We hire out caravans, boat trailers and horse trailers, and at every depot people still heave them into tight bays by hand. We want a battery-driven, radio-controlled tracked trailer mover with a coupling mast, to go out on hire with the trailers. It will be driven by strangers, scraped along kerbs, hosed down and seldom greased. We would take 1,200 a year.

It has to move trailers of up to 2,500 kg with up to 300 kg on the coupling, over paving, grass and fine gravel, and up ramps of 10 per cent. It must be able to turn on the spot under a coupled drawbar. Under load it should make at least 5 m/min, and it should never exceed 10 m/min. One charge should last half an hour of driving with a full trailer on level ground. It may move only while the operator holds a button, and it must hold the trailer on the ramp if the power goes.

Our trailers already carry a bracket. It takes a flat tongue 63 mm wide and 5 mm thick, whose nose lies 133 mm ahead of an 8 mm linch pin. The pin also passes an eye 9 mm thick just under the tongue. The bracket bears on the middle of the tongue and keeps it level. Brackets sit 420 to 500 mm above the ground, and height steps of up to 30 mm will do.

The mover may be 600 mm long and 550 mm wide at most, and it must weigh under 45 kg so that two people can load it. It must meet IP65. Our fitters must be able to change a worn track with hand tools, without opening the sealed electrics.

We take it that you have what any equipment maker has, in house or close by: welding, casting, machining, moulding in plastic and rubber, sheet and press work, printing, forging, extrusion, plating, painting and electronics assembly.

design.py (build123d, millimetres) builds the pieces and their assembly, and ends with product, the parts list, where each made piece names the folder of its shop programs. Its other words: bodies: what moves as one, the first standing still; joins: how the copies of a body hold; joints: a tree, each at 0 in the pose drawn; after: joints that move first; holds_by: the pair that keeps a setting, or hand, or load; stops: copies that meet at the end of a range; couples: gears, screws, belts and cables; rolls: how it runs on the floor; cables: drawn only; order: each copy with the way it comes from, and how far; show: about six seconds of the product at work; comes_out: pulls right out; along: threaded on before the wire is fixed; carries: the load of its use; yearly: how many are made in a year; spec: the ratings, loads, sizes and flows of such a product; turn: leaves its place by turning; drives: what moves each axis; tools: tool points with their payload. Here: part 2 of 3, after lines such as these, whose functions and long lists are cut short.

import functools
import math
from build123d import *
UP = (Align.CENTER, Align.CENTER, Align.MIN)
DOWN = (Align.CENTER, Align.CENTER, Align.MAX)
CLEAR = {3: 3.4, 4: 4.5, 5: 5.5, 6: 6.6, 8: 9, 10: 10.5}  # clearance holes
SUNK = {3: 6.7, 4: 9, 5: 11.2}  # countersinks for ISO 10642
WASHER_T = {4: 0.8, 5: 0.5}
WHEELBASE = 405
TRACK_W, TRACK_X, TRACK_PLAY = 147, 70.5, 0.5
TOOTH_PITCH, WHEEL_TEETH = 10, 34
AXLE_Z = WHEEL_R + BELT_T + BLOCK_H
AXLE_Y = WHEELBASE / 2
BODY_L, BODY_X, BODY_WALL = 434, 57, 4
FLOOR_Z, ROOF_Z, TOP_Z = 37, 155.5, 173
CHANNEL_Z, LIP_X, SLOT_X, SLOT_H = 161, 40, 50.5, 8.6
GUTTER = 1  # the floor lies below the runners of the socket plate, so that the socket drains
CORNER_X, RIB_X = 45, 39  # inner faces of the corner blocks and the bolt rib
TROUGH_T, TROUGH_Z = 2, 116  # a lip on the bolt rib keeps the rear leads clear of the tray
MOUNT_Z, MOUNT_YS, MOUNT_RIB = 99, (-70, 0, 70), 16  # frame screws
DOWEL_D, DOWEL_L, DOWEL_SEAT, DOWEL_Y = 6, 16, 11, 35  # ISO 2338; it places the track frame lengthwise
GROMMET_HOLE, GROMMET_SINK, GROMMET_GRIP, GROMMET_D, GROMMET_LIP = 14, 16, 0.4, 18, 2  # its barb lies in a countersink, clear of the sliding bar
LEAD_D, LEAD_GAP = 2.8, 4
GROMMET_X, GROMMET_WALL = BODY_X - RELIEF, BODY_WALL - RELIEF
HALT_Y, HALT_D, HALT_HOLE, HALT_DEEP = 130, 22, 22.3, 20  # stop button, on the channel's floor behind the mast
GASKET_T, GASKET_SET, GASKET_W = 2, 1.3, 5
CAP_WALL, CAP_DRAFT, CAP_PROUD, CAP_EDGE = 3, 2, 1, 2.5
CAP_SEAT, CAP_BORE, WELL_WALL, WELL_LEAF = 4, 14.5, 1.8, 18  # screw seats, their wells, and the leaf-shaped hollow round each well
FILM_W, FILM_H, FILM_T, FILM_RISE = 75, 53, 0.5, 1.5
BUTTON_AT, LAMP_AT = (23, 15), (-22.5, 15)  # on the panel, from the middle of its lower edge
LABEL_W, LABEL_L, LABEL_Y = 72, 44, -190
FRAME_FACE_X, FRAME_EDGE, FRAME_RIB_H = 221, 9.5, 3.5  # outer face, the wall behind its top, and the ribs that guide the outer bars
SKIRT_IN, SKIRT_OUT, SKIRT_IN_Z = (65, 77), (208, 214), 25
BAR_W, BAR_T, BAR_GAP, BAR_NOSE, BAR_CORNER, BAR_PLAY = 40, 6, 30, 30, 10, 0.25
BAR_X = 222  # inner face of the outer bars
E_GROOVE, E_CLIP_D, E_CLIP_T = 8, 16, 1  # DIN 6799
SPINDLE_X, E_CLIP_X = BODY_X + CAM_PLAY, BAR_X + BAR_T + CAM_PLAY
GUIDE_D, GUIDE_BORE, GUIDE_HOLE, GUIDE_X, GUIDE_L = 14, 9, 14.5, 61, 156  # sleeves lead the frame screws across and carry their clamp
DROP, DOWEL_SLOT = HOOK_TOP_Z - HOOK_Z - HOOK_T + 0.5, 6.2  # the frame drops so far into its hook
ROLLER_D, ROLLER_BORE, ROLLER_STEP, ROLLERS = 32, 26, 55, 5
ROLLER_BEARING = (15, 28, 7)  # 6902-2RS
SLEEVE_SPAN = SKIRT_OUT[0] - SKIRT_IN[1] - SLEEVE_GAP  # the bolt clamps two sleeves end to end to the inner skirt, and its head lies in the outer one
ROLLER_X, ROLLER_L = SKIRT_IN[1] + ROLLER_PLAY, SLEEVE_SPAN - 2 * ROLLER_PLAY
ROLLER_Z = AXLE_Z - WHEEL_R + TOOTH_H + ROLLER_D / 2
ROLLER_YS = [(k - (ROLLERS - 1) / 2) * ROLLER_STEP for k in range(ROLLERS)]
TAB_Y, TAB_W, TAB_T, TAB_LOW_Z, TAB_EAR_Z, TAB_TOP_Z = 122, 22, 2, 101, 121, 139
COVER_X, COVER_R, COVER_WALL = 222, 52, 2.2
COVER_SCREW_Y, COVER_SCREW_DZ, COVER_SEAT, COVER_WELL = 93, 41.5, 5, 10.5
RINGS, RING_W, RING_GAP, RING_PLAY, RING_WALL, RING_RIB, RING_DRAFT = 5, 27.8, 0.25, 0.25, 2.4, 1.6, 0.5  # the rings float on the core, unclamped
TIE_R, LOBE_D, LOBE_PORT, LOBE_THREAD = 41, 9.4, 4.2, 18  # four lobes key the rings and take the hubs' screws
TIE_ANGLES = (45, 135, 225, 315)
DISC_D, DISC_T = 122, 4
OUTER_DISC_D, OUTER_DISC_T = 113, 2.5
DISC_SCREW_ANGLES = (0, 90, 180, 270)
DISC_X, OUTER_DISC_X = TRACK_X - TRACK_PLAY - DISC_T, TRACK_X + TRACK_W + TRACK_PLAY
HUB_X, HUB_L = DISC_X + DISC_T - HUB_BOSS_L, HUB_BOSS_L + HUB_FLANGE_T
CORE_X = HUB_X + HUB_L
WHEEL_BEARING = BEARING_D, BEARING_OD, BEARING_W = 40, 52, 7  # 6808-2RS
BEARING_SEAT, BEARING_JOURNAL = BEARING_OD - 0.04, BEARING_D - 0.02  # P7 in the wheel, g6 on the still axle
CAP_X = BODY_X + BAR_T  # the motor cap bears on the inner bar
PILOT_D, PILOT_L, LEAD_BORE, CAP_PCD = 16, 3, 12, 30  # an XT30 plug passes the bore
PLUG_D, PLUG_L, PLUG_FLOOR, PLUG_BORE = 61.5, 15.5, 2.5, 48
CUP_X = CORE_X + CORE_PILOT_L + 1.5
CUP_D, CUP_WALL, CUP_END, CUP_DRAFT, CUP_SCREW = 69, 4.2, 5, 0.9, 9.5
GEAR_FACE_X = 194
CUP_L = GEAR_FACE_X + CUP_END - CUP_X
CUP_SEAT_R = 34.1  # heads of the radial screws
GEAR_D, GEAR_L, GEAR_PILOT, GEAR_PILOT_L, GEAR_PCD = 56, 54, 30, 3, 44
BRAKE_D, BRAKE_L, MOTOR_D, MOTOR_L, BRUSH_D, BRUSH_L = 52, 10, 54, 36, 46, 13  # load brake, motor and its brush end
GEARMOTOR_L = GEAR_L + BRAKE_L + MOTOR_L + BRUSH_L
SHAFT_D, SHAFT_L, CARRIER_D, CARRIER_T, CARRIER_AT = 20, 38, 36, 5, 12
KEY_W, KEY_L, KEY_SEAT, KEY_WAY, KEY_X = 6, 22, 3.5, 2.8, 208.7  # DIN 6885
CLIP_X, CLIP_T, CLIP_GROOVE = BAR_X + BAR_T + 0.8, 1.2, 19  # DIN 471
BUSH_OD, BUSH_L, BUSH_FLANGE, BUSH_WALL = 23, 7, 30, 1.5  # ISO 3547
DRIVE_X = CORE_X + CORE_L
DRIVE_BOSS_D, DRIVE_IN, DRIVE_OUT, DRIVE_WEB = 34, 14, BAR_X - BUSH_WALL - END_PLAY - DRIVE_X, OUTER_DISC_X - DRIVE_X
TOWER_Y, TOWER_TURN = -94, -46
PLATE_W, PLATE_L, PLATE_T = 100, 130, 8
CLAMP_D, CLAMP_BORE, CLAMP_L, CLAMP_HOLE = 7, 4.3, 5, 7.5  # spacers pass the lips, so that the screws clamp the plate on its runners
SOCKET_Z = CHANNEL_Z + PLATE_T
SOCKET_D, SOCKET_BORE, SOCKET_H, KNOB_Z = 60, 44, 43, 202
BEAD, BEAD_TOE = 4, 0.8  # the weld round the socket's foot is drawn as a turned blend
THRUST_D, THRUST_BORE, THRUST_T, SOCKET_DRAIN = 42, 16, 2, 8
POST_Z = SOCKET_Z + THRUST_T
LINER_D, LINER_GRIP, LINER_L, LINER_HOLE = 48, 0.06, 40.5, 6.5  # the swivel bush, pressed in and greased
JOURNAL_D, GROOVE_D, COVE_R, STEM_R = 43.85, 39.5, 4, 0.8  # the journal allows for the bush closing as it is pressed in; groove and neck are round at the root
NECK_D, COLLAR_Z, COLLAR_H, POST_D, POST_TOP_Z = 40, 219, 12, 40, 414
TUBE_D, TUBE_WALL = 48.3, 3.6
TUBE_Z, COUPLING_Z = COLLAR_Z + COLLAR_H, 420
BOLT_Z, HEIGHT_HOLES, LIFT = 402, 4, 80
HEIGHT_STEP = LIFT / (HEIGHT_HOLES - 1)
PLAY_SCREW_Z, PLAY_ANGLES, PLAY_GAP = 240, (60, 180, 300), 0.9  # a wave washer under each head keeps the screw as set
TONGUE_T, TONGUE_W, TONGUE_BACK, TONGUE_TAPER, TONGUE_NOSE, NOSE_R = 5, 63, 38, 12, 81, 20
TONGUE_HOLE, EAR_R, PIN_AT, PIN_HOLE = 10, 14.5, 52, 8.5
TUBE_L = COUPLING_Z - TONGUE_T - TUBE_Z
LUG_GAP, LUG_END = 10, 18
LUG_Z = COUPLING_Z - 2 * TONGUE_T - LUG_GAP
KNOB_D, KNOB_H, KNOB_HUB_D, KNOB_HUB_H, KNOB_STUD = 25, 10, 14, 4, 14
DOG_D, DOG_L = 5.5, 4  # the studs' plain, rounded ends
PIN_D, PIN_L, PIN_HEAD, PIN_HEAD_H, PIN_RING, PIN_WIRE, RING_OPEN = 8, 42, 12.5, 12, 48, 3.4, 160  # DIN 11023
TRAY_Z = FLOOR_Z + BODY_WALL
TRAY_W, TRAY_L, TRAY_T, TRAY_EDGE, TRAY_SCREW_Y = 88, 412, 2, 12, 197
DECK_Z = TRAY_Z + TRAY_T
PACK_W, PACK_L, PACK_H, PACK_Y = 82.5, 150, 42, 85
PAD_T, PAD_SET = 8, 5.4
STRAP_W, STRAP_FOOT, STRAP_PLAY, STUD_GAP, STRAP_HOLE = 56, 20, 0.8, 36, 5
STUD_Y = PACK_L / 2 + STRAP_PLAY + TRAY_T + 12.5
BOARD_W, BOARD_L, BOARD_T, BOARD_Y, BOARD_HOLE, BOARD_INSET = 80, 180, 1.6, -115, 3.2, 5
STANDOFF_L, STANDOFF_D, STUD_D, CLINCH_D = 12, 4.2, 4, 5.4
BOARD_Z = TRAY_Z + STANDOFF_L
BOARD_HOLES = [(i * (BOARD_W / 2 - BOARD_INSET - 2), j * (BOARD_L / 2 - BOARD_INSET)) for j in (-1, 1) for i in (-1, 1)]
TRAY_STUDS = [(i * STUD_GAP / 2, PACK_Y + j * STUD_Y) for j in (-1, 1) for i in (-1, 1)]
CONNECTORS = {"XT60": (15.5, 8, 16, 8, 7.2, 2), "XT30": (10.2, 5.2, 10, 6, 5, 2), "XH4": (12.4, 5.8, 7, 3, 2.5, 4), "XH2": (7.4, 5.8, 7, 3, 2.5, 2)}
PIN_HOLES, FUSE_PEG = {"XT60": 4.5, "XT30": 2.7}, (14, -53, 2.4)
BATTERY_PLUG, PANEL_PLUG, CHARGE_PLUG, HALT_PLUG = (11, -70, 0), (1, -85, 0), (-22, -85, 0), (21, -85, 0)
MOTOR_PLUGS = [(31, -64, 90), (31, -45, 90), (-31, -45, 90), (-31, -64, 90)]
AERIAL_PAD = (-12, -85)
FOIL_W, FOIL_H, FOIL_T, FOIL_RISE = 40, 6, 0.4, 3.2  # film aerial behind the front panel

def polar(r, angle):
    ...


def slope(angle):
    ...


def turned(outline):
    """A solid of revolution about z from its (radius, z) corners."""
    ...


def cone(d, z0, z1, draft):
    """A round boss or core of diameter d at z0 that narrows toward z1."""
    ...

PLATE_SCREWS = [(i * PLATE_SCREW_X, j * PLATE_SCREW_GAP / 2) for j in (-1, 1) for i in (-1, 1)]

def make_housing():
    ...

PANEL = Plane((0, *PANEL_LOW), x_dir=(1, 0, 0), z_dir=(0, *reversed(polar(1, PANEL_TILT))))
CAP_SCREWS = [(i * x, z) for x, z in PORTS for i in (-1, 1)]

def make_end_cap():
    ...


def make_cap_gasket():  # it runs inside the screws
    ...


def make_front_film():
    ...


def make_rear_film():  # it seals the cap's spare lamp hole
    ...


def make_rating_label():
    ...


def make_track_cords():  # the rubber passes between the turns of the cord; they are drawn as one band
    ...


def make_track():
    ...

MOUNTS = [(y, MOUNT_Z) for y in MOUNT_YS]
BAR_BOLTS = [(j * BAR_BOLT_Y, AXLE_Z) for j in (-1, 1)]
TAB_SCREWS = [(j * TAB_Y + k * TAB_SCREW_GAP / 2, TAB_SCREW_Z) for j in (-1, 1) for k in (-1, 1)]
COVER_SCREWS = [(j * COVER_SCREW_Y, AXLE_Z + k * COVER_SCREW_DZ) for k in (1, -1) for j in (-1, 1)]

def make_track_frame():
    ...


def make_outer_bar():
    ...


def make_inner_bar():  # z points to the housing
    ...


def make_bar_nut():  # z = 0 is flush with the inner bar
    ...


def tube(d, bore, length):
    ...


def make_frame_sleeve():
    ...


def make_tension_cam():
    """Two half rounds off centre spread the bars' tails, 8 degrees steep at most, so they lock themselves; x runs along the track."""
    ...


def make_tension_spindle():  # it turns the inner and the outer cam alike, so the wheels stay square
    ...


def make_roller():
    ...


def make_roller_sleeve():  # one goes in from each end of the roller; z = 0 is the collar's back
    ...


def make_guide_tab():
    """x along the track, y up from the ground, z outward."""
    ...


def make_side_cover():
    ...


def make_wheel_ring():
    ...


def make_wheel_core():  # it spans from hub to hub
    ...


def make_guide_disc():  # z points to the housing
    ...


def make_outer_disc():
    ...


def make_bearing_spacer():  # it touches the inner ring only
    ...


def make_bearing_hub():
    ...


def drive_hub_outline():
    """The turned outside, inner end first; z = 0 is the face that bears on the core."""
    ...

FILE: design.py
def make_drive_hub():
    (inner, outer), bore = drive_hub_outline(), SHAFT_D / 2
    with BuildPart() as hub:
        add(turned([(bore, 0.5 - DRIVE_IN), (bore + 0.5, -DRIVE_IN), *inner, *outer, (bore, DRIVE_OUT)]))
        Box(bore + KEY_WAY, KEY_W, 4 * DRIVE_IN, align=(Align.MIN, Align.CENTER, Align.CENTER), mode=Mode.SUBTRACT)
        with Locations((0, 0, DRIVE_WEB)):
            with PolarLocations(TIE_R, 4, TIE_ANGLES[0]):
                CounterSinkHole(CLEAR[5] / 2, SUNK[5] / 2, counter_sink_angle=90)
            with PolarLocations(TIE_R, 4, DISC_SCREW_ANGLES[0]):
                Hole(1.5)  # M3
    return hub.part


def cup_casting(spare=0):
    """Outside and room of the motor cup; z = 0 is its mouth, which is cast with some length to spare."""
    d = CUP_D + 2 * spare * slope(CUP_DRAFT)
    with BuildPart() as room:
        add(cone(d - 2 * CUP_WALL, -spare, CUP_L - CUP_END, CUP_DRAFT))
        fillet(room.edges().sort_by(Axis.Z)[-1], 0.8)
    return cone(d, -spare, CUP_L, CUP_DRAFT), room.part


CUP_SCREWS = [Rot(0, 0, a) * Location((CUP_SEAT_R, 0, CUP_SCREW), (0, 90, 0)) for a in (0, 90, 180, 270)]


def make_motor_cup():
    outside, room = cup_casting()
    with BuildPart() as cup:
        add(outside)
        add(room, mode=Mode.SUBTRACT)
        add(turned([(0, 0), (PLUG_D / 2 + 0.5, 0), (PLUG_D / 2, 0.5), (PLUG_D / 2, PLUG_L), (0, PLUG_L)]), mode=Mode.SUBTRACT)
        with Locations((0, 0, CUP_L)):
            Hole(GEAR_PILOT / 2, CUP_END)
            with PolarLocations(GEAR_PCD / 2, 4, 45):
                CounterSinkHole(CLEAR[5] / 2, SUNK[5] / 2, CUP_END, 90)
        with Locations(*CUP_SCREWS), Locations((0, 0, 1)):
            CounterSinkHole(CLEAR[4] / 2, SUNK[4] / 2 + 1, CUP_WALL + 2, 90)
    return cup.part


def motor_cap_outline():
    """z = 0 bears on the inner bar."""
    pilot, journal, plug = PILOT_D / 2 - 0.02, BEARING_JOURNAL / 2, PLUG_D / 2 - 0.02
    flange = CUP_X - CAP_X
    outside = [(pilot - 0.5, -PILOT_L), (pilot, 0.5 - PILOT_L), (pilot, 0), (journal - 0.5, 0), (journal, 0.5), (journal, flange),
               (plug, flange), (plug, flange + PLUG_L - 0.5), (plug - 0.5, flange + PLUG_L)]
    inside = [(PLUG_BORE / 2, flange + PLUG_L), (PLUG_BORE / 2, flange + PLUG_FLOOR), (LEAD_BORE / 2, flange + PLUG_FLOOR), (LEAD_BORE / 2, -PILOT_L)]
    return outside, inside


def make_motor_cap():
    outside, inside = motor_cap_outline()
    with BuildPart() as cap:
        add(turned(outside + inside))
        with PolarLocations(CAP_PCD / 2, 4, 45):
            Cylinder(2.5, CUP_X - CAP_X + PLUG_FLOOR, align=UP, mode=Mode.SUBTRACT)  # M5
        with Locations((0, 0, CUP_X - CAP_X)), Locations(*CUP_SCREWS):
            Cylinder(2, CUP_SEAT_R - PLUG_BORE / 2 + 1, align=DOWN, mode=Mode.SUBTRACT)  # M4
    return cap.part


# Socket and tower

def socket_plate_outline():
    with BuildSketch() as outline:
        RectangleRounded(PLATE_W, PLATE_L, 2)
        Circle(SOCKET_DRAIN / 2, mode=Mode.SUBTRACT)
    return outline.sketch


def make_socket_plate():
    outline = socket_plate_outline()
    with BuildPart() as plate:
        extrude(outline, amount=PLATE_T)
        with Locations(*PLATE_SCREWS):
            Hole(CLEAR[4] / 2)
    return plate.part


KNOBS = [Rot(0, 0, a) * Location((SOCKET_D / 2, 0, KNOB_Z - SOCKET_Z), (0, 90, 0)) for a in (0, 90, 180, 270)]


def make_socket():
    r, bore, seat = SOCKET_D / 2, SOCKET_BORE / 2, LINER_D / 2
    with BuildPart() as socket:
        with BuildSketch(Plane.XZ):
            with BuildLine():
                Polyline((r, BEAD_TOE + BEAD), (r, SOCKET_H - 0.5), (r - 0.5, SOCKET_H), (seat + 0.7, SOCKET_H), (seat, SOCKET_H - 0.7), (seat, THRUST_T), (bore, THRUST_T),
                         (bore, 0), (r + BEAD, 0), (r + BEAD, BEAD_TOE))
                RadiusArc((r + BEAD, BEAD_TOE), (r, BEAD_TOE + BEAD), BEAD)
            make_face()
        revolve(axis=Axis.Z)
        with Locations(*KNOBS):
            Hole(4, r - seat + 2)  # M8
    return socket.part


def make_swivel_bush():  # the knobs' studs pass its wall
    r, bore = (LINER_D + LINER_GRIP) / 2, SOCKET_BORE / 2
    with BuildPart() as bush:
        add(turned([(bore, 0), (r - 0.3, 0), (r, 1), (r, LINER_L), (bore, LINER_L)]))
        with Locations((0, 0, -THRUST_T)), Locations(*KNOBS):
            Hole(LINER_HOLE / 2, SOCKET_D / 2 - bore + 1)
    return bush.part


def make_thrust_disc():
    return tube(THRUST_D, THRUST_BORE, THRUST_T)


def make_post():
    journal, collar, stem = JOURNAL_D / 2, TUBE_D / 2, POST_D / 2
    corners = [(0, POST_Z), (journal - 1, POST_Z), (journal, POST_Z + 1), (journal, COLLAR_Z), (collar, COLLAR_Z), (collar, TUBE_Z), (stem, TUBE_Z),
               (stem, POST_TOP_Z - 1), (stem - 1, POST_TOP_Z), (0, POST_TOP_Z)]
    with BuildPart() as post:
        with BuildSketch(Plane.XZ.shift_origin((0, 0, -POST_Z))) as half:
            Polygon(*corners, align=None)
            fillet(half.vertices().sort_by_distance((stem, TUBE_Z, 0))[0], STEM_R)
            with Locations((GROOVE_D / 2, KNOB_Z), (NECK_D / 2, COLLAR_Z - COVE_R)):
                SlotOverall(4 * COVE_R, 2 * COVE_R, align=(Align.MIN, Align.CENTER), mode=Mode.SUBTRACT)
        revolve(axis=Axis.Z)
        with Locations(Location((0, 0, BOLT_Z - POST_Z), (90, 0, 0))):
            Hole(CLEAR[10] / 2)
    return post.part


HEIGHT_ZS = [BOLT_Z - k * HEIGHT_STEP for k in range(HEIGHT_HOLES)]
PLAY_SCREWS = [Rot(0, 0, a) * Location((TUBE_D / 2, 0, PLAY_SCREW_Z - TUBE_Z), (0, 90, 0)) for a in PLAY_ANGLES]


def make_tower_tube():
    with BuildPart() as tower:
        add(tube(TUBE_D, TUBE_D - 2 * TUBE_WALL, TUBE_L))
        with Locations(*[Location((0, 0, z - TUBE_Z), (90, 0, 0)) for z in HEIGHT_ZS]):
            Hole(CLEAR[10] / 2)
        with Locations(*PLAY_SCREWS):
            Hole(2.5, TUBE_WALL + 1)  # M5
    return tower.part


def make_top_plate():
    half, nose = TONGUE_W / 2, TONGUE_NOSE - NOSE_R
    flank = polar(NOSE_R, 62)
    with BuildPart() as plate:
        with BuildSketch() as flat:
            with BuildLine():
                Polyline((-PIN_AT, EAR_R), (-TONGUE_BACK, EAR_R), (-TONGUE_BACK, half), (TONGUE_TAPER, half))
                TangentArc((TONGUE_TAPER, half), (nose + flank[0], flank[1]), tangent=(1, 0))
                ThreePointArc((nose + flank[0], flank[1]), (TONGUE_NOSE, 0), (nose + flank[0], -flank[1]))
                TangentArc((TONGUE_TAPER, -half), (nose + flank[0], -flank[1]), tangent=(1, 0))
                Polyline((-PIN_AT, -EAR_R), (-TONGUE_BACK, -EAR_R), (-TONGUE_BACK, -half), (TONGUE_TAPER, -half))
                ThreePointArc((-PIN_AT, EAR_R), (-PIN_AT - EAR_R, 0), (-PIN_AT, -EAR_R))
            make_face()
            fillet([v for v in flat.vertices() if abs(v.X + TONGUE_BACK) < 0.01], 3)
            Circle(TONGUE_HOLE / 2, mode=Mode.SUBTRACT)
            with Locations((-PIN_AT, 0)):
                Circle(PIN_HOLE / 2, mode=Mode.SUBTRACT)
        extrude(amount=TONGUE_T)
    return plate.part


def make_pin_lug():
    with BuildPart() as lug:
        with BuildSketch():
            with Locations((-PIN_AT, 0)):
                Rectangle(PIN_AT - LUG_END, 2 * EAR_R, align=(Align.MIN, Align.CENTER))
            Circle(TUBE_D / 2, mode=Mode.SUBTRACT)  # saddle on the tube
            with Locations((-PIN_AT, 0)):
                Circle(EAR_R)
                Circle(PIN_HOLE / 2, mode=Mode.SUBTRACT)
        extrude(amount=TONGUE_T)
    return lug.part


# Tray, battery and board

def bent_strip(path, t, radius):
    """The section of a strip of thickness t whose middle follows the path, with bends of that inside radius."""
    with BuildSketch() as section:
        with BuildLine():
            FilletPolyline(*path, radius=radius + t / 2)
        trace(line_width=t)
    return section.sketch


def make_tray():
    x, z = (TRAY_W - TRAY_T) / 2, TRAY_T / 2
    section = bent_strip([(-x, TRAY_EDGE), (-x, z), (x, z), (x, TRAY_EDGE)], TRAY_T, TRAY_T)
    with BuildPart() as tray:
        extrude(Plane.XZ * section, amount=TRAY_L / 2, both=True)
        with Locations(*[(x, BOARD_Y + y) for x, y in BOARD_HOLES]):
            Hole(STANDOFF_D / 2)
        with Locations(*TRAY_STUDS):
            Hole(STUD_D / 2)
        with Locations((0, -TRAY_SCREW_Y), (0, TRAY_SCREW_Y)):
            Hole(CLINCH_D / 2)
    return tray.part


STRAP_LEG = PACK_L / 2 + STRAP_PLAY + TRAY_T / 2
STRAP_TOP = PACK_H + PAD_SET + TRAY_T / 2


def make_battery_strap():
    toe, z = STRAP_LEG + STRAP_FOOT + TRAY_T / 2, TRAY_T / 2
    section = bent_strip([(-toe, z), (-STRAP_LEG, z), (-STRAP_LEG, STRAP_TOP), (STRAP_LEG, STRAP_TOP), (STRAP_LEG, z), (toe, z)], TRAY_T, TRAY_T)
    with BuildPart() as strap:
        extrude(Plane.YZ * section, amount=STRAP_W / 2, both=True)
        with GridLocations(STUD_GAP, 2 * STUD_Y, 2, 2):
            Hole(STRAP_HOLE / 2)
    return strap.part


def make_battery_pad():
    with BuildPart() as pad:
        with BuildSketch():
            RectangleRounded(STRAP_W, PACK_L - 10, 3)
        extrude(amount=PAD_T)
    return pad.part


def make_control_board():
    with BuildPart() as board:
        with BuildSketch():
            Rectangle(BOARD_W, BOARD_L)
            with Locations(*BOARD_HOLES):
                Circle(BOARD_HOLE / 2, mode=Mode.SUBTRACT)
            for kind, spots in (("XT60", [BATTERY_PLUG]), ("XT30", MOTOR_PLUGS)):
                with Locations(*[Location((x, y), angle) for x, y, angle in spots]), GridLocations(CONNECTORS[kind][4], 1, 2, 1):
                    Circle(PIN_HOLES[kind] / 2, mode=Mode.SUBTRACT)
            with Locations(FUSE_PEG[:2]):
                Circle(FUSE_PEG[2] / 2, mode=Mode.SUBTRACT)
        extrude(amount=BOARD_T)
    return board.part


# Bought units

def make_gearmotor():  # z = 0 is the mounting face
    rear, brake = -GEARMOTOR_L, -GEAR_L - BRAKE_L
    with BuildPart() as case:
        add(turned([(0, rear), (BRUSH_D / 2 - 1.5, rear), (BRUSH_D / 2, rear + 1.5), (BRUSH_D / 2, rear + BRUSH_L), (MOTOR_D / 2, rear + BRUSH_L), (MOTOR_D / 2, brake),
                    (BRAKE_D / 2, brake), (BRAKE_D / 2, -GEAR_L), (GEAR_D / 2 - 0.5, -GEAR_L), (GEAR_D / 2, 0.5 - GEAR_L), (GEAR_D / 2, -0.5), (GEAR_D / 2 - 0.5, 0),
                    (GEAR_PILOT / 2 - 0.03, 0), (GEAR_PILOT / 2 - 0.03, GEAR_PILOT_L), (SHAFT_D / 2 + 0.05, GEAR_PILOT_L), (SHAFT_D / 2 + 0.05, -CARRIER_AT),
                    (CARRIER_D / 2 + 0.5, -CARRIER_AT), (CARRIER_D / 2 + 0.5, -CARRIER_AT - CARRIER_T), (0, -CARRIER_AT - CARRIER_T)]))
        with PolarLocations(GEAR_PCD / 2, 4, 45):
            Cylinder(2.5, 10, align=DOWN, mode=Mode.SUBTRACT)
    return case.part


def make_gearmotor_shaft():
    r, groove, clip = SHAFT_D / 2 - 0.01, CLIP_GROOVE / 2, CLIP_X - GEAR_FACE_X
    front, back = -CARRIER_AT - 0.05, 0.05 - CARRIER_AT - CARRIER_T  # the last planet carrier
    with BuildPart() as shaft:
        add(turned([(0, back), (CARRIER_D / 2, back), (CARRIER_D / 2, front), (r, front), (r, clip - 0.1), (groove, clip - 0.1), (groove, clip + CLIP_T), (r, clip + CLIP_T), (r, SHAFT_L - 0.8), (r - 0.8, SHAFT_L), (0, SHAFT_L)]))
        with BuildSketch(Plane.YZ.offset(SHAFT_D / 2 - KEY_SEAT)):
            with Locations((0, KEY_X - GEAR_FACE_X)):
                SlotOverall(KEY_L, KEY_W, rotation=90)
        extrude(amount=KEY_W, mode=Mode.SUBTRACT)
    return shaft.part


def make_key():
    with BuildPart() as key:
        with BuildSketch():
            SlotOverall(KEY_L, KEY_W)
        extrude(amount=KEY_W)
        chamfer(key.edges().group_by(Axis.Z)[0] + key.edges().group_by(Axis.Z)[-1], 0.3)
    return key.part


def make_circlip():
    inner, lug, gap = CLIP_GROOVE / 2, 4, 3.6
    with BuildPart() as ring:
        with BuildSketch():
            with Locations((0, 0.5)):
                Circle(inner + 2.1)
            with Locations((0, -inner)):
                Rectangle(gap + 2 * lug, 2 * lug)
            Circle(inner + lug, mode=Mode.INTERSECT)
            Circle(inner, mode=Mode.SUBTRACT)
            Rectangle(gap, 2 * inner, align=(Align.CENTER, Align.MAX), mode=Mode.SUBTRACT)
            with Locations((-3.8, -10.9), (3.8, -10.9)):
                Circle(1, mode=Mode.SUBTRACT)
        extrude(amount=CLIP_T)
    return ring.part


def make_bush():
    bore, r, end = SHAFT_D / 2 + 0.03, BUSH_OD / 2 + 0.02, BUSH_L - BUSH_WALL
    return turned([(bore + 0.6, -BUSH_WALL), (BUSH_FLANGE / 2, -BUSH_WALL), (BUSH_FLANGE / 2, 0), (r, 0), (r, end - 0.6), (r - 0.2, end), (bore, end), (bore, 0.6 - BUSH_WALL)])


def bearing_ring(size, side):
    bore, outside, wide = size
    d, mid, half = (outside if side > 0 else bore), (bore + outside) / 4, wide / 2
    race, shoulder = mid + 0.025 * side, mid + 0.9 * side
    edge = [(d / 2, 0), (shoulder, 0), (shoulder, 0.5), (race, 0.5), (race, half - 1.2)]
    return turned([*edge, (race + 1.2, half), *[(r, wide - z) for r, z in reversed(edge)]])


def make_bearing_inner_ring():
    return bearing_ring(WHEEL_BEARING, -1)


def make_bearing_outer_ring():
    return bearing_ring(WHEEL_BEARING, 1)


def make_roller_inner_ring():
    return bearing_ring(ROLLER_BEARING, -1)


def make_roller_outer_ring():
    return bearing_ring(ROLLER_BEARING, 1)


def make_grommet():
    neck, barb = GROMMET_HOLE / 2 + GROMMET_GRIP, GROMMET_SINK / 2 + GROMMET_GRIP
    lip, back = GROMMET_D / 2, -GROMMET_WALL - GROMMET_LIP
    with BuildPart() as grommet:
        add(turned([(0, 0), (barb, 0), (neck, neck - barb), (neck, -GROMMET_WALL), (lip, -GROMMET_WALL), (lip - 0.8, back), (0, back)]))
        with GridLocations(LEAD_GAP, 1, 2, 1):
            Hole(LEAD_D / 2)  # each grips one lead
    return grommet.part


def make_battery():
    with BuildPart() as pack:
        Box(PACK_W, PACK_L, PACK_H, align=UP)
        fillet(pack.edges().filter_by(Axis.Y), 4)
    return pack.part


def make_knob():
    dog, tip = DOG_D / 2, -KNOB_STUD
    with BuildPart() as knob:
        Cylinder(KNOB_D / 2, KNOB_H, align=UP)
        fillet(knob.edges().filter_by(GeomType.CIRCLE).sort_by(Axis.Z)[0], 5)
        fillet(knob.edges().filter_by(GeomType.CIRCLE).sort_by(Axis.Z)[-1], 2)
        with PolarLocations(KNOB_D / 2 + 2.4, 12):
            Cylinder(3, KNOB_H, align=UP, mode=Mode.SUBTRACT)  # finger flutes
        with Locations((0, 0, KNOB_H)):
            Cylinder(4, 1, align=DOWN, mode=Mode.SUBTRACT)
        add(turned([(0, 0), (4, 0), (4, tip + DOG_L + 4 - dog), (dog, tip + DOG_L), (dog, tip), (0, tip)]))
        fillet(knob.edges().sort_by(Axis.Z)[0], 2)
    return knob.part


def make_linch_pin():
    with BuildPart() as pin:
        Box(PIN_HEAD, PIN_HEAD, PIN_HEAD_H, align=UP)
        fillet(pin.edges().filter_by(Axis.Z), 2.5)
        chamfer(pin.edges().group_by(Axis.Z)[-1], 1)
        add(shank(PIN_D, PIN_L))
        with Locations(Location((0, 0, PIN_HEAD_H / 2), (0, 90, 0))):
            Hole(PIN_WIRE / 2 + 0.15)
    return pin.part


PIN_RING_R, PIN_RING_OUT = (PIN_RING - PIN_WIRE) / 2, PIN_HEAD / 2 + PIN_WIRE
PIN_RING_DROP = math.sqrt(PIN_RING_R**2 - PIN_RING_OUT**2) + PIN_RING_R
PIN_RING_LEAN = math.degrees(math.asin((PIN_D + PIN_WIRE + 0.1) / 2 / PIN_RING_DROP))


def make_linch_pin_ring():
    with BuildPart() as ring:
        with BuildLine(Plane.XZ) as path:  # the two ends are bent straight into the head
            Line((0.5, 0), (PIN_RING_OUT, 0))
            ThreePointArc((PIN_RING_OUT, 0), (0, -PIN_RING_DROP), (-PIN_RING_OUT, 0))
            Line((-PIN_RING_OUT, 0), (-0.5, 0))
            fillet([v for v in path.vertices() if abs(v.X) > 1], 1.5 * PIN_WIRE)
        with BuildSketch(Plane((0.5, 0, 0), z_dir=(1, 0, 0))):
            Circle(PIN_WIRE / 2)
        sweep(path=path.wires()[0])
    return ring.part


BARREL_D, BUTTON_HEAD, BUTTON_D, BUTTON_DEEP, JACK_DEEP, TAG_L = 12, 14, 9, 18, 14, 4.5


def make_power_switch():
    with BuildPart() as body:
        add(turned([(0, -BUTTON_DEEP), (5, -BUTTON_DEEP), (5, -12), (BARREL_D / 2, -12), (BARREL_D / 2, 0), (BUTTON_HEAD / 2, 0), (BUTTON_HEAD / 2, 0.7), (BUTTON_HEAD / 2 - 0.8, 1.5),
                    (BUTTON_D / 2 + 0.1, 1.5), (BUTTON_D / 2 + 0.1, -2.5), (0, -2.5)]))
        with Locations((-2.5, 0, -BUTTON_DEEP), (2.5, 0, -BUTTON_DEEP)):
            Box(0.5, 2.2, TAG_L, align=DOWN)
    return body.part


def make_power_button():
    return turned([(0, -1), (BUTTON_D / 2, -1), (BUTTON_D / 2, 1.5), (BUTTON_D / 2 - 0.3, 1.8), (0, 1.8)])


def make_charge_socket():
    with BuildPart() as body:
        add(turned([(0, -JACK_DEEP), (BARREL_D / 2, -JACK_DEEP), (BARREL_D / 2, 0), (6.9, 0), (6.9, 2), (3.15, 2), (3.15, -8), (1.2, -8), (1.2, -1), (0, -1)]))
        with Locations((-2.5, 0, -JACK_DEEP), (2.5, 0, -JACK_DEEP)):
            Box(0.5, 2.2, TAG_L, align=DOWN)
    return body.part


def make_stop_switch():  # z = 0 bears on the channel's floor
    with BuildPart() as body:
        add(turned([(0, -HALT_DEEP), (HALT_D / 2, -HALT_DEEP), (HALT_D / 2, 0), (15, 0), (15, 8), (8.1, 8), (8.1, -2.5), (0, -2.5)]))
        with Locations((-2.5, 0, -HALT_DEEP), (2.5, 0, -HALT_DEEP)):
            Box(0.5, 2.2, TAG_L, align=DOWN)
    return body.part


def make_stop_button():
    return turned([(0, 2), (8, 2), (8, 12), (14.5, 12), (16, 13.5), (16, 22), (12, 26), (0, 26)])


def make_dust_cap():
    with BuildPart() as cap:
        add(turned([(0, -0.5), (3.25, -0.5), (3.25, 2), (8, 2), (8, 3.5), (6.5, 5), (0, 5)]))
        with Locations((0, -9, 2)):
            Box(4, 8, 1.5, align=UP)  # pull tab
    return cap.part


def make_status_lamp():
    with BuildPart() as lamp:
        Cylinder(1.9, 1, align=UP)
        Cylinder(1.5, 3.66, align=UP)
        with Locations((0, 0, 3.66)):
            Sphere(1.5, arc_size1=0, align=UP)
        Box(3, 0.5, 4, align=DOWN)
    return lamp.part


def make_aerial():
    with BuildPart() as aerial:
        Box(FOIL_W, FOIL_H, FOIL_T, align=UP)
    return aerial.part


def connector_socket(kind):
    long, wide, high = CONNECTORS[kind][:3]
    with BuildPart() as socket:
        Box(long, wide, high, align=UP)
        with Locations((0, 0, high / 2)):
            add(connector_nose(kind, 0), mode=Mode.SUBTRACT)
    return socket.part


def connector_nose(kind, play):
    long, wide, high = CONNECTORS[kind][:3]
    with BuildPart() as nose:
        Box(long - 1.6 - play, wide - 1.6 - play, high / 2, align=UP)
        chamfer(nose.edges().filter_by(Axis.Z).group_by(Axis.X)[0], wide / 5)  # key
    return nose.part


def connector_plug(kind):
    long, wide, high, grip = CONNECTORS[kind][:4]
    with BuildPart() as plug:
        with Locations((0, 0, high / 2)):
            add(connector_nose(kind, 0.04))
        with Locations((0, 0, high)):
            Box(long, wide, grip, align=UP)
    return plug.part


# Standard parts

def shank(d, length, top=0):
    tip = 0.1 * d
    return turned([(0, -length), (d / 2 - tip, -length), (d / 2, tip - length), (d / 2, top), (0, top)])


def with_socket(head, d, length, top, key, depth):
    with BuildPart() as screw:
        add([turned(head), shank(d, length)])
        with BuildSketch(Plane.XY.offset(top)):
            RegularPolygon(key / 2, 6, major_radius=False)
        extrude(amount=-depth, mode=Mode.SUBTRACT)
    return screw.part


def cap_screw(d, length):
    r, key = {4: (3.5, 3), 8: (6.5, 6)}[d]
    return with_socket([(0, 0), (r, 0), (r, 0.9 * d), (r - 0.1 * d, d), (0, d)], d, length, d, key, d / 2)

def button_screw(length):
    return with_socket([(0, 0), (3.8, 0), (3.8, 0.35), (3.4, 1), (2.6, 1.7), (1.6, 2.2), (0, 2.2)], 4, length, 2.2, 2.5, 1.4)


def sunk_screw(d, length):
    r = SUNK[d] / 2
    return with_socket([(0, 0), (0, d / 2 - r), (d / 2, d / 2 - r), (r, 0)], d, length, 0, {3: 2, 4: 2.5, 5: 3}[d], 0.4 * d)


def pan_screw(d, length, lobes=4):
    r, high = {3: (2.8, 2.4), 4.2: (4, 3.4), 5: (4.75, 3.7)}[d]
    with BuildPart() as screw:
        add([turned([(0, 0), (r, 0), (r, 0.45 * high), (0.85 * r, 0.8 * high), (0.6 * r, high), (0, high)]), shank(d, length)])
        with Locations((0, 0, high)), PolarLocations(0, lobes // 2, 0, 180):
            Box(r, 0.05 * lobes * d, high / 2, align=DOWN, mode=Mode.SUBTRACT)  # cross or six-lobe recess
    return screw.part


def hexagon(flats, high):
    corner = flats / math.sqrt(3)
    bevel = (corner - flats / 2) * 0.8
    with BuildPart() as head:
        with BuildSketch():
            RegularPolygon(flats / 2, 6, major_radius=False)
        extrude(amount=high)
        add(turned([(0, 0), (corner + 0.1, 0), (corner + 0.1, high - bevel), (flats / 2 - 0.1, high), (0, high)]), mode=Mode.INTERSECT)
    return head.part


def hex_bolt(d, length):
    with BuildPart() as bolt:
        add([hexagon(*{8: (13, 5.3), 10: (16, 6.4)}[d]), shank(d, length)])
    return bolt.part


def nut(d, flats, high, collar=0):
    with BuildPart() as piece:
        add(hexagon(flats, high))
        if collar:
            add(cone(flats - 1, high, high + collar, 20))  # nylon insert
        Hole(d / 2)
    return piece.part


def make_wave_washer():
    return tube(10, 5.3, WASHER_T[5])


def make_dowel():
    r = DOWEL_D / 2
    return turned([(0, 0), (r - 0.6, 0), (r, 0.6), (r, DOWEL_L - 0.6), (r - 0.6, DOWEL_L), (0, DOWEL_L)])


def make_e_clip():
    with BuildPart() as clip:
        add(tube(E_CLIP_D, E_GROOVE, E_CLIP_T))
        Box(E_CLIP_D, 0.87 * E_GROOVE, 2 * E_CLIP_T, align=(Align.MIN, Align.CENTER, Align.CENTER), mode=Mode.SUBTRACT)
    return clip.part


def make_clinch_nut():
    return turned([(2, -0.9), (CLINCH_D / 2, -0.9), (CLINCH_D / 2, 0), (3.95, 0), (3.95, 2), (2, 2)])


# Places

FLIP = Rot(180, 0, 0)
SIDES = [Rot(0, 0, 0), Rot(0, 0, 180)]  # left and right track unit; front and rear cap
WHEEL_NAMES = ["left front", "left rear", "right rear", "right front"]
ENDS = [(side, j) for side in SIDES for j in (-1, 1)]
AXLES = [side * Location((0, j * AXLE_Y, AXLE_Z), (0, 90, 0)) for side, j in ENDS]
TEETH_TURNED, REAR_LAG = 4, WHEELBASE % TOOTH_PITCH / TOOTH_PITCH  # how the wheels stand in the track, in teeth
WHEELS = [axle * Rot(0, 0, (TEETH_TURNED + REAR_LAG * (j > 0)) * 360 / WHEEL_TEETH) for axle, (_, j) in zip(AXLES, ENDS)]
CAPS = [side * Plane.XZ.offset(BODY_L / 2 + GASKET_SET).location for side in SIDES]
PANELS = [cap * PANEL.location for cap in CAPS]
SWITCH_PLACE, JACK_PLACE = (panel * Pos(*BUTTON_AT, FILM_T) for panel in PANELS)
LAMP_PLACE = PANELS[0] * Pos(*LAMP_AT, -CAP_WALL - 1)
BEHIND_PANEL = Pos(0, 0, -FILM_T - CAP_WALL - 0.01) * FLIP
AERIAL_PLACE = PANELS[0] * Pos(0, FOIL_RISE, FILM_T) * BEHIND_PANEL
HALT_PLACE = Pos(0, HALT_Y, CHANNEL_Z - GUTTER)
SOCKET = Pos(0, TOWER_Y, SOCKET_Z)
TOWER = Pos(0, TOWER_Y, 0) * Rot(0, 0, TOWER_TURN)
PIN_PLACE = TOWER * Location((-PIN_AT, 0, COUPLING_Z), (0, 0, -90))
BOARD_TOP = Pos(0, BOARD_Y, BOARD_Z + BOARD_T)
BOLT_WAY = [*polar(1, TOWER_TURN + 90), 0]  # toward the cross bolt's head
TONGUE_WAY = [*polar(1, TOWER_TURN), 0]


def along(places, x):
    return [place * Pos(0, 0, x) for place in places]


def around(places, x, r, turn=Rot(0, 0, 0)):
    return [place * Pos(*polar(r, a), x) * turn for place in places for a in TIE_ANGLES]


def sideways(x, spots):
    """Places on both track units, with z pointing outward."""
    return [side * Plane.YZ.offset(x).location * Pos(y, z) for side in SIDES for y, z in spots]


def on_board(x, y, angle):
    return BOARD_TOP * Location((x, y, 0), (0, 0, angle))


def point(place, x=0, y=0, z=0):
    return [round(v, 2) for v in (place * Pos(x, y, z)).position]


def way(place, sign=1):
    return [round(sign * v, 4) for v in place.z_axis.direction]


ROLLER_SPOTS = [(y, ROLLER_Z) for y in ROLLER_YS]
ROLLER_ENDS = [place * Pos(0, 0, x) for place in sideways(ROLLER_X, ROLLER_SPOTS) for x in (0, ROLLER_L - ROLLER_BEARING[2])]
SLEEVES = [place * end for place in sideways(SKIRT_IN[1], ROLLER_SPOTS) for end in (Pos(0, 0, 0), Pos(0, 0, SLEEVE_SPAN) * FLIP)]
SPINDLES = sideways(0, [(0, AXLE_Z)])

if __name__ == "__main__":
    cap, gasket, track, frame, cover, tab = make_end_cap(), make_cap_gasket(), make_track(), make_track_frame(), make_side_cover(), make_guide_tab()
    outer_bar, inner_bar, roller, sleeve = make_outer_bar(), make_inner_bar(), make_roller(), make_roller_sleeve()
    ring, disc, bearing_hub, drive_hub, cup, motor_cap = make_wheel_ring(), make_guide_disc(), make_bearing_hub(), make_drive_hub(), make_motor_cup(), make_motor_cap()
    outer_disc, spacer, bar_nut, cords = make_outer_disc(), make_bearing_spacer(), make_bar_nut(), make_track_cords()
    gearmotor, shaft, key, circlip, bush = make_gearmotor(), make_gearmotor_shaft(), make_key(), make_circlip(), make_bush()
    inner_ring, outer_ring, grommet, knob, clinch_nut = make_bearing_inner_ring(), make_bearing_outer_ring(), make_grommet(), make_knob(), make_clinch_nut()
    core, guide, cam, spindle, e_clip, dowel = make_wheel_core(), make_frame_sleeve(), make_tension_cam(), make_tension_spindle(), make_e_clip(), make_dowel()
    roller_inner, roller_outer = make_roller_inner_ring(), make_roller_outer_ring()
    gear_screw, axle_screw, core_screw, cup_screw, disc_screw = sunk_screw(5, 12), sunk_screw(5, 16), sunk_screw(5, 20), sunk_screw(4, 10), sunk_screw(3, 6)
    frame_screw, tab_screw, bar_bolt, roller_bolt = cap_screw(8, 170), cap_screw(4, 10), hex_bolt(8, 170), cap_screw(8, 140)
    upper_screw, lower_screw, plate_screw, tray_screw = button_screw(16), button_screw(20), button_screw(25), button_screw(10)
    end_screw, play_screw, board_screw = pan_screw(4.2, 16, 6), pan_screw(5, 5), pan_screw(3, 6)
    plate_spacer, knob_spacer, play_washer, seal_washer = tube(CLAMP_D, CLAMP_BORE, CLAMP_L), tube(KNOB_HUB_D, 8.4, KNOB_HUB_H), make_wave_washer(), tube(9, 4.3, WASHER_T[4])
    standoff, stud, strap_nut = tube(STANDOFF_D, 3, STANDOFF_L), turned([(0, 0), (2, 0), (2, 10), (0, 10)]), nut(4, 7, 3.2, 1.8)
    motor_socket, motor_plug = connector_socket("XT30"), connector_plug("XT30")
    assembly = Compound(children=[
        Pos(0, 0, 0) * make_housing(),  # Housing-1
        *[place * gasket for place in along(CAPS, -GASKET_SET)],  # Cap gasket
        *[place * cap for place in CAPS],  # End cap
        *[place * Pos(x, z, CAP_SEAT) * end_screw for place in CAPS for x, z in CAP_SCREWS],  # End cap screw
        PANELS[0] * make_front_film(),  # Front film-1
        PANELS[1] * make_rear_film(),  # Rear film-1
        Pos(0, LABEL_Y, CHANNEL_Z - GUTTER) * make_rating_label(),  # Rating label-1
        SWITCH_PLACE * make_power_switch(),  # Power switch-1
        SWITCH_PLACE * make_power_button(),  # Power button-1
        SWITCH_PLACE * BEHIND_PANEL * nut(BARREL_D, 14, 3),  # Switch nut-1
        LAMP_PLACE * make_status_lamp(),  # Status lamp-1
        AERIAL_PLACE * make_aerial(),  # Aerial-1
        JACK_PLACE * make_charge_socket(),  # Charge socket-1
        JACK_PLACE * BEHIND_PANEL * nut(BARREL_D, 14, 4.3),  # Charge socket nut-1
        JACK_PLACE * make_dust_cap(),  # Dust cap-1
        HALT_PLACE * make_stop_switch(),  # Stop switch-1
        HALT_PLACE * make_stop_button(),  # Stop button-1
        Pos(0, HALT_Y, ROOF_Z) * FLIP * nut(HALT_D, 27, 4),  # Stop nut-1
        *[place * grommet for place in along(AXLES, GROMMET_X)],  # Grommet
        *[side * Pos(TRACK_X + TRACK_W / 2, 0, AXLE_Z) * track for side in SIDES],  # Track
        *[side * Pos(TRACK_X + TRACK_W / 2, 0, AXLE_Z) * cords for side in SIDES],  # Track cords
        *[side * frame for side in SIDES],  # Track frame
        *[place * dowel for place in sideways(BODY_X - DOWEL_SEAT, [(DOWEL_Y, MOUNT_Z)])],  # Frame dowel
        *[place * guide for place in sideways(GUIDE_X, MOUNTS)],  # Frame sleeve
        *[place * frame_screw for place in sideways(GUIDE_X + GUIDE_L, MOUNTS)],  # Frame screw
        *[side * Plane((BAR_X, j * AXLE_Y, AXLE_Z), (0, j, 0), (1, 0, 0)).location * outer_bar for side, j in ENDS],  # Outer bar
        *[side * Plane((CAP_X, j * AXLE_Y, AXLE_Z), (0, j, 0), (-1, 0, 0)).location * inner_bar for side, j in ENDS],  # Inner bar
        *[place * FLIP * bar_nut for place in sideways(BODY_X, BAR_BOLTS)],  # Bar nut
        *[place * bar_bolt for place in sideways(BAR_X + BAR_T, BAR_BOLTS)],  # Bar bolt
        *[place * spindle for place in along(SPINDLES, SPINDLE_X)],  # Tension spindle
        *[place * Pos(0, 0, x) * cam for place in SPINDLES for x in (BODY_X, BAR_X)],  # Tension cam
        *[place * e_clip for place in along(SPINDLES, E_CLIP_X)],  # Spindle clip
        *[place * roller for place in sideways(ROLLER_X, ROLLER_SPOTS)],  # Roller
        *[place * roller_outer for place in ROLLER_ENDS],  # Roller outer ring
        *[place * roller_inner for place in ROLLER_ENDS],  # Roller inner ring
        *[place * sleeve for place in SLEEVES],  # Roller sleeve
        *[place * roller_bolt for place in sideways(SKIRT_IN[1] + SLEEVE_SPAN, ROLLER_SPOTS)],  # Roller bolt
        *[place * tab for place in sideways(FRAME_FACE_X, [(-TAB_Y, 0), (TAB_Y, 0)])],  # Guide tab
        *[place * tab_screw for place in sideways(FRAME_FACE_X + TAB_T, TAB_SCREWS)],  # Tab screw
        *[place * cover for place in sideways(COVER_X, [(0, AXLE_Z)])],  # Side cover
        *[place * upper_screw for place in sideways(COVER_X + COVER_SEAT, COVER_SCREWS[:2])],  # Upper cover screw
        *[place * lower_screw for place in sideways(COVER_X + COVER_SEAT, COVER_SCREWS[2:])],  # Lower cover screw
        *[place * cup for place in along(AXLES, CUP_X)],  # Motor cup
        *[place * motor_cap for place in along(AXLES, CAP_X)],  # Motor cap
        *[place * gearmotor for place in along(AXLES, GEAR_FACE_X)],  # Gearmotor
        *[place * gear_screw for place in around(AXLES, CUP_X + CUP_L, GEAR_PCD / 2)],  # Gearmotor screw
        *[place * spot * cup_screw for place in along(AXLES, CUP_X) for spot in CUP_SCREWS],  # Cup screw
        *[place * axle_screw for place in around(AXLES, BODY_X, CAP_PCD / 2, FLIP)],  # Axle screw
        *[place * spacer for place in along(AXLES, CAP_X)],  # Bearing spacer
        *[place * inner_ring for place in along(AXLES, HUB_X)],  # Bearing inner ring
        *[place * bush for place in along(AXLES, BAR_X)],  # Bush
        *[place * shaft for place in along(WHEELS, GEAR_FACE_X)],  # Gearmotor shaft
        *[place * Location((SHAFT_D / 2 - KEY_SEAT, 0, KEY_X), (0, 90, 0)) * key for place in WHEELS],  # Key
        *[place * circlip for place in along(WHEELS, CLIP_X)],  # Circlip
        *[place * drive_hub for place in along(WHEELS, DRIVE_X)],  # Drive hub
        *[place * core for place in along(WHEELS, CORE_X)],  # Wheel core
        *[place * Pos(0, 0, CORE_X + (k + 1) * (RING_GAP + RING_W)) * FLIP * ring for place in WHEELS for k in range(RINGS)],  # Wheel ring
        *[place * FLIP * disc for place in along(WHEELS, DISC_X + DISC_T)],  # Guide disc
        *[place * outer_disc for place in along(WHEELS, OUTER_DISC_X)],  # Outer disc
        *[place * Pos(*polar(TIE_R, a), OUTER_DISC_T) * disc_screw for place in along(WHEELS, OUTER_DISC_X) for a in DISC_SCREW_ANGLES],  # Disc screw
        *[place * bearing_hub for place in along(WHEELS, HUB_X)],  # Bearing hub
        *[place * outer_ring for place in along(WHEELS, HUB_X)],  # Bearing outer ring
        *[place * core_screw for place in around(WHEELS, DISC_X, TIE_R, FLIP)],  # Inner core screw
        *[place * core_screw for place in around(WHEELS, OUTER_DISC_X, TIE_R)],  # Outer core screw
        Pos(0, TOWER_Y, CHANNEL_Z) * make_socket_plate(),  # Socket plate-1
        *[SOCKET * Pos(x, y) * plate_spacer for x, y in PLATE_SCREWS],  # Plate spacer
        *[SOCKET * Pos(x, y, CLAMP_L) * plate_screw for x, y in PLATE_SCREWS],  # Plate screw
        SOCKET * make_socket(),  # Socket-1
        SOCKET * make_thrust_disc(),  # Thrust disc-1
        SOCKET * Pos(0, 0, THRUST_T) * make_swivel_bush(),  # Swivel bush-1
        *[SOCKET * place * knob_spacer for place in KNOBS],  # Knob spacer
        *[SOCKET * place * knob for place in along(KNOBS, KNOB_HUB_H)],  # Knob
        TOWER * Pos(0, 0, POST_Z) * make_post(),  # Post-1
        TOWER * Pos(0, 0, TUBE_Z) * make_tower_tube(),  # Tower tube-1
        TOWER * Pos(0, 0, COUPLING_Z - TONGUE_T) * make_top_plate(),  # Top plate-1
        TOWER * Pos(0, 0, LUG_Z) * make_pin_lug(),  # Pin lug-1
        *[TOWER * Pos(0, 0, TUBE_Z) * place * play_washer for place in PLAY_SCREWS],  # Play washer
        *[TOWER * Pos(0, 0, TUBE_Z) * place * play_screw for place in along(PLAY_SCREWS, PLAY_GAP)],  # Play screw
        TOWER * Location((0, TUBE_D / 2, BOLT_Z), (-90, 0, 0)) * hex_bolt(10, 60),  # Cross bolt-1
        TOWER * Location((0, -TUBE_D / 2, BOLT_Z), (90, 0, 0)) * nut(10, 16, 8.4, 3),  # Cross nut-1
        PIN_PLACE * make_linch_pin(),  # Linch pin-1
        PIN_PLACE * Location((0, 0, PIN_HEAD_H / 2), (-PIN_RING_LEAN, 0, 0)) * make_linch_pin_ring(),  # Linch pin ring-1
        Pos(0, 0, TRAY_Z) * make_tray(),  # Tray-1
        *[Pos(0, j * TRAY_SCREW_Y, DECK_Z) * clinch_nut for j in (-1, 1)],  # Clinch nut
        *[Pos(0, j * TRAY_SCREW_Y, FLOOR_Z) * FLIP * seal_washer for j in (-1, 1)],  # Sealing washer
        *[Pos(0, j * TRAY_SCREW_Y, FLOOR_Z - WASHER_T[4]) * FLIP * tray_screw for j in (-1, 1)],  # Tray screw
        *[Pos(x, y, TRAY_Z) * stud for x, y in TRAY_STUDS],  # Stud
        *[Pos(x, BOARD_Y + y, TRAY_Z) * standoff for x, y in BOARD_HOLES],  # Standoff
        Pos(0, PACK_Y, DECK_Z) * make_battery(),  # Battery-1
        Pos(0, PACK_Y, DECK_Z + PACK_H - (PAD_T - PAD_SET) / 2) * make_battery_pad(),  # Battery pad-1
        Pos(0, PACK_Y, DECK_Z) * make_battery_strap(),  # Battery strap-1
        *[Pos(x, y, DECK_Z + TRAY_T) * strap_nut for x, y in TRAY_STUDS],  # Strap nut
        Pos(0, BOARD_Y, BOARD_Z) * make_control_board(),  # Control board-1
        *[BOARD_TOP * Pos(x, y) * board_screw for x, y in BOARD_HOLES],  # Board screw
        on_board(*BATTERY_PLUG) * connector_socket("XT60"),  # Battery socket-1
        on_board(*BATTERY_PLUG) * connector_plug("XT60"),  # Battery plug-1
        *[on_board(*spot) * motor_socket for spot in MOTOR_PLUGS],  # Motor socket
        *[on_board(*spot) * motor_plug for spot in MOTOR_PLUGS],  # Motor plug
        on_board(*PANEL_PLUG) * connector_socket("XH4"),  # Panel socket-1
        on_board(*PANEL_PLUG) * connector_plug("XH4"),  # Panel plug-1
        on_board(*CHARGE_PLUG) * connector_socket("XH2"),  # Charge lead socket-1
        on_board(*CHARGE_PLUG) * connector_plug("XH2"),  # Charge lead plug-1
        on_board(*HALT_PLUG) * connector_socket("XH2"),  # Stop socket-1
        on_board(*HALT_PLUG) * connector_plug("XH2"),  # Stop plug-1
    ])


def copies(name, group, count):
    """The names of the copies in one of several like groups."""
    return [f"{name}-{group * count + k + 1}" for k in range(count)]


def put(names, source, travel):
    return {"put": [names] if isinstance(names, str) else names, "from": source, "travel": travel}


def tapped(d, pitch, places, depth):
    return [{"male": False, "d": d, "pitch": pitch, "from": point(place), "to": point(place, z=-depth)} for place in places]


def made(folder, material, finish, **more):
    return {"folder": folder, "material": material, "finish": finish, **more}


def bought(name, material, finish, grams, **more):
    return {"bought": name, "material": material, "finish": finish, "grams": grams, **more}


def drive_steps(w):
    """One wheel with its gearmotor and inner bar."""
    n, out, back = w + 1, way(AXLES[w]), way(AXLES[w], -1)
    return [
        {"group": f"bearing hub {n}", "steps": [{"put": [f"Bearing hub-{n}"]}, put([f"Bearing outer ring-{n}", f"Bearing inner ring-{n}"], back, 15)]},
        {"group": f"gearmotor {n}", "steps": [{"put": [f"Gearmotor-{n}", f"Gearmotor shaft-{n}"]}, put(f"Key-{n}", way(WHEELS[w] * Rot(0, 90, 0)), 35)]},
        {"group": f"inner bar {n}", "steps": [{"put": [f"Inner bar-{n}"]}, put(f"Bar nut-{n}", back, 20)]},
        {"group": f"drum {n}", "steps": [
            {"put": [f"Wheel core-{n}"]},
            put(f"Drive hub-{n}", out, 20),
            put(copies("Outer core screw", w, 4), out, 25),
            *[put(name, back, 150) for name in reversed(copies("Wheel ring", w, RINGS))]]},
        {"group": f"drive {n}", "steps": [
            {"put": [f"Motor cup-{n}"]},
            put(f"@gearmotor {n}", back, 170),
            put(copies("Gearmotor screw", w, 4), out, 50),
            put(f"Motor cap-{n}", back, 25),
            *[put(name, way(AXLES[w] * spot), 20) for name, spot in zip(copies("Cup screw", w, 4), CUP_SCREWS)],
            put(f"@drum {n}", out, 165),
            put(f"@bearing hub {n}", back, 20),
            put(f"Guide disc-{n}", back, 20),
            put(copies("Inner core screw", w, 4), back, 30),
            put(f"Bearing spacer-{n}", back, 15),
            put(f"@inner bar {n}", back, 20),
            put(copies("Axle screw", w, 4), back, 25)]},
        {"group": f"outer bar {n}", "steps": [{"put": [f"Outer bar-{n}"]}, put(f"Bush-{n}", back, 15)]}]


def roller_steps(k):
    """One roller on its two sleeves."""
    ends = [([f"Roller outer ring-{n}", f"Roller inner ring-{n}"], way(ROLLER_ENDS[2 * k], sign)) for n, sign in ((2 * k + 1, -1), (2 * k + 2, 1))]
    return {"group": f"road roller {k + 1}", "steps": [
        {"put": [f"Roller-{k + 1}"]}, *[put(*end, 15) for end in ends],
        *[put(name, source, 70) for name, (_, source) in zip(copies("Roller sleeve", k, 2), ends)]]}


def track_steps(s):
    """One track unit, and its mounting on the housing."""
    out, back, wheels = way(AXLES[2 * s]), way(AXLES[2 * s], -1), (2 * s + 1, 2 * s + 2)
    rollers, (inner_cam, outer_cam) = range(s * ROLLERS, (s + 1) * ROLLERS), copies("Tension cam", s, 2)
    return [
        *drive_steps(2 * s), *drive_steps(2 * s + 1), *[roller_steps(k) for k in rollers],
        {"group": f"track {s + 1}", "steps": [{"put": [f"Track-{s + 1}"]}, {"put": [f"Track cords-{s + 1}"], "in_place": "wound"}]},  # on the mould's core, before the rubber is pressed
        {"group": f"track unit {s + 1}", "steps": [
            {"put": [f"Track frame-{s + 1}"]},
            put(copies("Frame sleeve", s, 3), out, 165),
            *[put(f"@road roller {k + 1}", [0, 0, -1], 35) for k in rollers],
            put(copies("Roller bolt", s, ROLLERS), out, 165),
            *[put(f"@drive {n}", back, 190) for n in wheels],
            put(f"@track {s + 1}", out, 170),
            put(copies("Outer disc", s, 2), out, 20),
            put(copies("Disc screw", s, 8), out, 25),
            *[put(f"@outer bar {n}", out, 20) for n in wheels],
            put(f"Tension spindle-{s + 1}", out, 180), put(inner_cam, back, 15), put(outer_cam, out, 20),
            put(f"Spindle clip-{s + 1}", way(SPINDLES[s] * Rot(0, 90, 0), -1), 15),
            put(copies("Bar bolt", s, 2), out, 180),  # tightened while 8 N m on the spindle holds the track taut, 1.2 kN on each axle
            put(copies("Circlip", s, 2), out, 10),
            put(copies("Guide tab", s, 2), out, 20),
            put(copies("Tab screw", s, 4), out, 25)]},
        put(f"Frame dowel-{s + 1}", out, 20),
        {"put": [f"@track unit {s + 1}"], "path": [[0, 0, DROP], [60 * v for v in out]]},  # its leads are fed in while it still stands off
        put(copies("Frame screw", s, 3), out, 190),
        put(copies("Grommet", s, 2), back, 20),
        put(f"Side cover-{s + 1}", out, 30),
        put(copies("Upper cover screw", s, 2) + copies("Lower cover screw", s, 2), out, 35)]


def wire(d, colour, *through):
    return {"d": d, "finish": f"{colour} plastic", "through": [["chassis", list(at), list(heading)] for at, heading in through]}


def plug_pole(kind, spot, pole):
    _, _, high, grip, pitch, poles = CONNECTORS[kind]
    return point(on_board(*spot), (pole - (poles - 1) / 2) * pitch, 0, high + grip)


UPWARD, DOWNWARD, FRONT, REAR = [0, 0, 1], [0, 0, -1], [0, -1, 0], [0, 1, 0]
SLACK_Y = -165
WIRE_COLOURS = ("black", "red")
TROUGH_X, TROUGH_FLOOR_Z = (RIB_X + TROUGH_T + BODY_X - BODY_WALL) / 2, MOUNT_Z + MOUNT_RIB / 2


def motor_leads():
    """Every motor has its black lead on pole 1, so the two of a track turn the same way."""
    leads = []
    for axle, spot in zip(AXLES, MOTOR_PLUGS):
        side, y, _ = point(axle, z=1)
        for k, colour in enumerate(WIRE_COLOURS):
            shift, end = (k - 0.5) * LEAD_GAP, plug_pole("XT30", spot, k)
            inward = [((side * x, y, AXLE_Z + shift), (-side, 0, 0)) for x in (GEAR_FACE_X - GEARMOTOR_L, BODY_X - 7)]
            rise = ((side * (RIB_X - 5 + shift), y, AXLE_Z + 18), UPWARD)
            if y < 0:
                run = [((side * (RIB_X - 6 + shift / 2), (y + end[1]) / 2, AXLE_Z + 32 + shift), REAR)]
            else:
                run = [((side * (RIB_X - 3 + shift), y - 30, TROUGH_Z + 10), (0.3 * side, -0.95, 0)),
                       *[((side * (TROUGH_X + shift), at, TROUGH_FLOOR_Z + 2), FRONT) for at in (y - 90, end[1] + 90)],
                       ((side * (RIB_X - 2 + shift), end[1] + 30, TROUGH_Z + 10), (-0.3 * side, -0.95, 0))]
            leads.append(wire(LEAD_D, colour, *inward, rise, *run, (end, DOWNWARD)))
    return leads


def battery_leads():
    front, run, leads = PACK_Y - PACK_L / 2, DECK_Z + 60, []
    for k, i in enumerate((-1, 1)):
        end = plug_pole("XT60", BATTERY_PLUG, k)
        leads.append(wire(4, WIRE_COLOURS[k], ((i * 33, front, DECK_Z + 20), FRONT), ((i * 30, front - 16, DECK_Z + 36), (-i * 0.2, -0.3, 0.9)),
                          ((end[0], front - 70, run), FRONT), ((end[0], end[1] + 24, run), FRONT), (end, DOWNWARD)))
    return leads


def stop_leads():
    """They pass over the battery and its leads."""
    leads = []
    for k, x in enumerate((-2.5, 2.5)):
        end = plug_pole("XH2", HALT_PLUG, k)
        leads.append(wire(1.4, WIRE_COLOURS[k], (point(HALT_PLACE, x, 0, -HALT_DEEP - TAG_L), DOWNWARD),
                          ((end[0], HALT_Y - 50, 118), FRONT), ((end[0], -100, 118), FRONT), (end, DOWNWARD)))
    return leads


def slack(x):
    """A loop that lets the front cap be held aside while its leads are plugged in."""
    return ((x, SLACK_Y, 146), REAR), ((x, SLACK_Y + 18, 128), DOWNWARD), ((x, SLACK_Y, 110), FRONT)


def panel_leads():
    tags = [(LAMP_PLACE, -1.2, -4), (LAMP_PLACE, 1.2, -4), (SWITCH_PLACE, -2.5, -BUTTON_DEEP - TAG_L), (SWITCH_PLACE, 2.5, -BUTTON_DEEP - TAG_L)]
    ends = [plug_pole("XH4", PANEL_PLUG, k) for k in range(len(tags))]
    front = [wire(1.4, WIRE_COLOURS[k % 2], (point(place, x, 0, z), way(place, -1)), *slack(ends[k][0]), (ends[k], DOWNWARD)) for k, (place, x, z) in enumerate(tags)]
    rear = []
    for k, x in enumerate((2.5, -2.5)):
        tag, end = point(JACK_PLACE, x, 0, -JACK_DEEP - TAG_L), plug_pole("XH2", CHARGE_PLUG, k)
        trough = [((-TROUGH_X - x / 2, y, TROUGH_FLOOR_Z + 5), FRONT) for y in (AXLE_Y - 100, BOARD_Y + 60)]
        rear.append(wire(1.8, WIRE_COLOURS[k], (tag, way(JACK_PLACE, -1)), ((-RIB_X - x / 2, AXLE_Y - 45, TROUGH_Z + 15), (-0.2, -0.98, 0)), *trough,
                         ((-RIB_X - x / 2, BOARD_Y - 10, TROUGH_Z + 15), (0.2, -0.98, 0)), ((end[0], end[1] + 20, TROUGH_Z), (0, -0.8, -0.6)), (end, DOWNWARD)))
    aerial = wire(1.2, "grey", (point(AERIAL_PLACE, z=FOIL_T), way(AERIAL_PLACE)), *slack(AERIAL_PAD[0]), (point(BOARD_TOP, *AERIAL_PAD), DOWNWARD))
    return [*front, *rear, aerial]


ALLOY, PLATED, BLACK = "aluminium 6063-T6", "zinc steel", "black plastic"
GEARMOTOR = ("sealed planetary gear motor 56 mm with two-way wrap-spring load brake (holds 60 N m) and thermal cut-out, IP65, 14.8 V 70 W, 256:1, "
             "23 rpm free, 18 rpm at 25 N m (45 peak), 7 A")
BEARING = "sealed ball bearing 6808-2RS, 40 x 52 x 7, 4.9 kN"
SMALL_BEARING = "sealed ball bearing 6902-2RS, 15 x 28 x 7, 4.3 kN"
SWITCH = "sealed push button M12, latching, IP67, 36 V 2 A"
JACK = "sealed charging socket 5.5 x 2.5, M12, two tags, 24 V 5 A"
HALT = "sealed emergency stop button 22 mm, latching, turn to release, one break contact, two tags, IP65, 36 V 2 A"
LINCH_PIN = "linch pin 8 x 42, square head, DIN 11023"
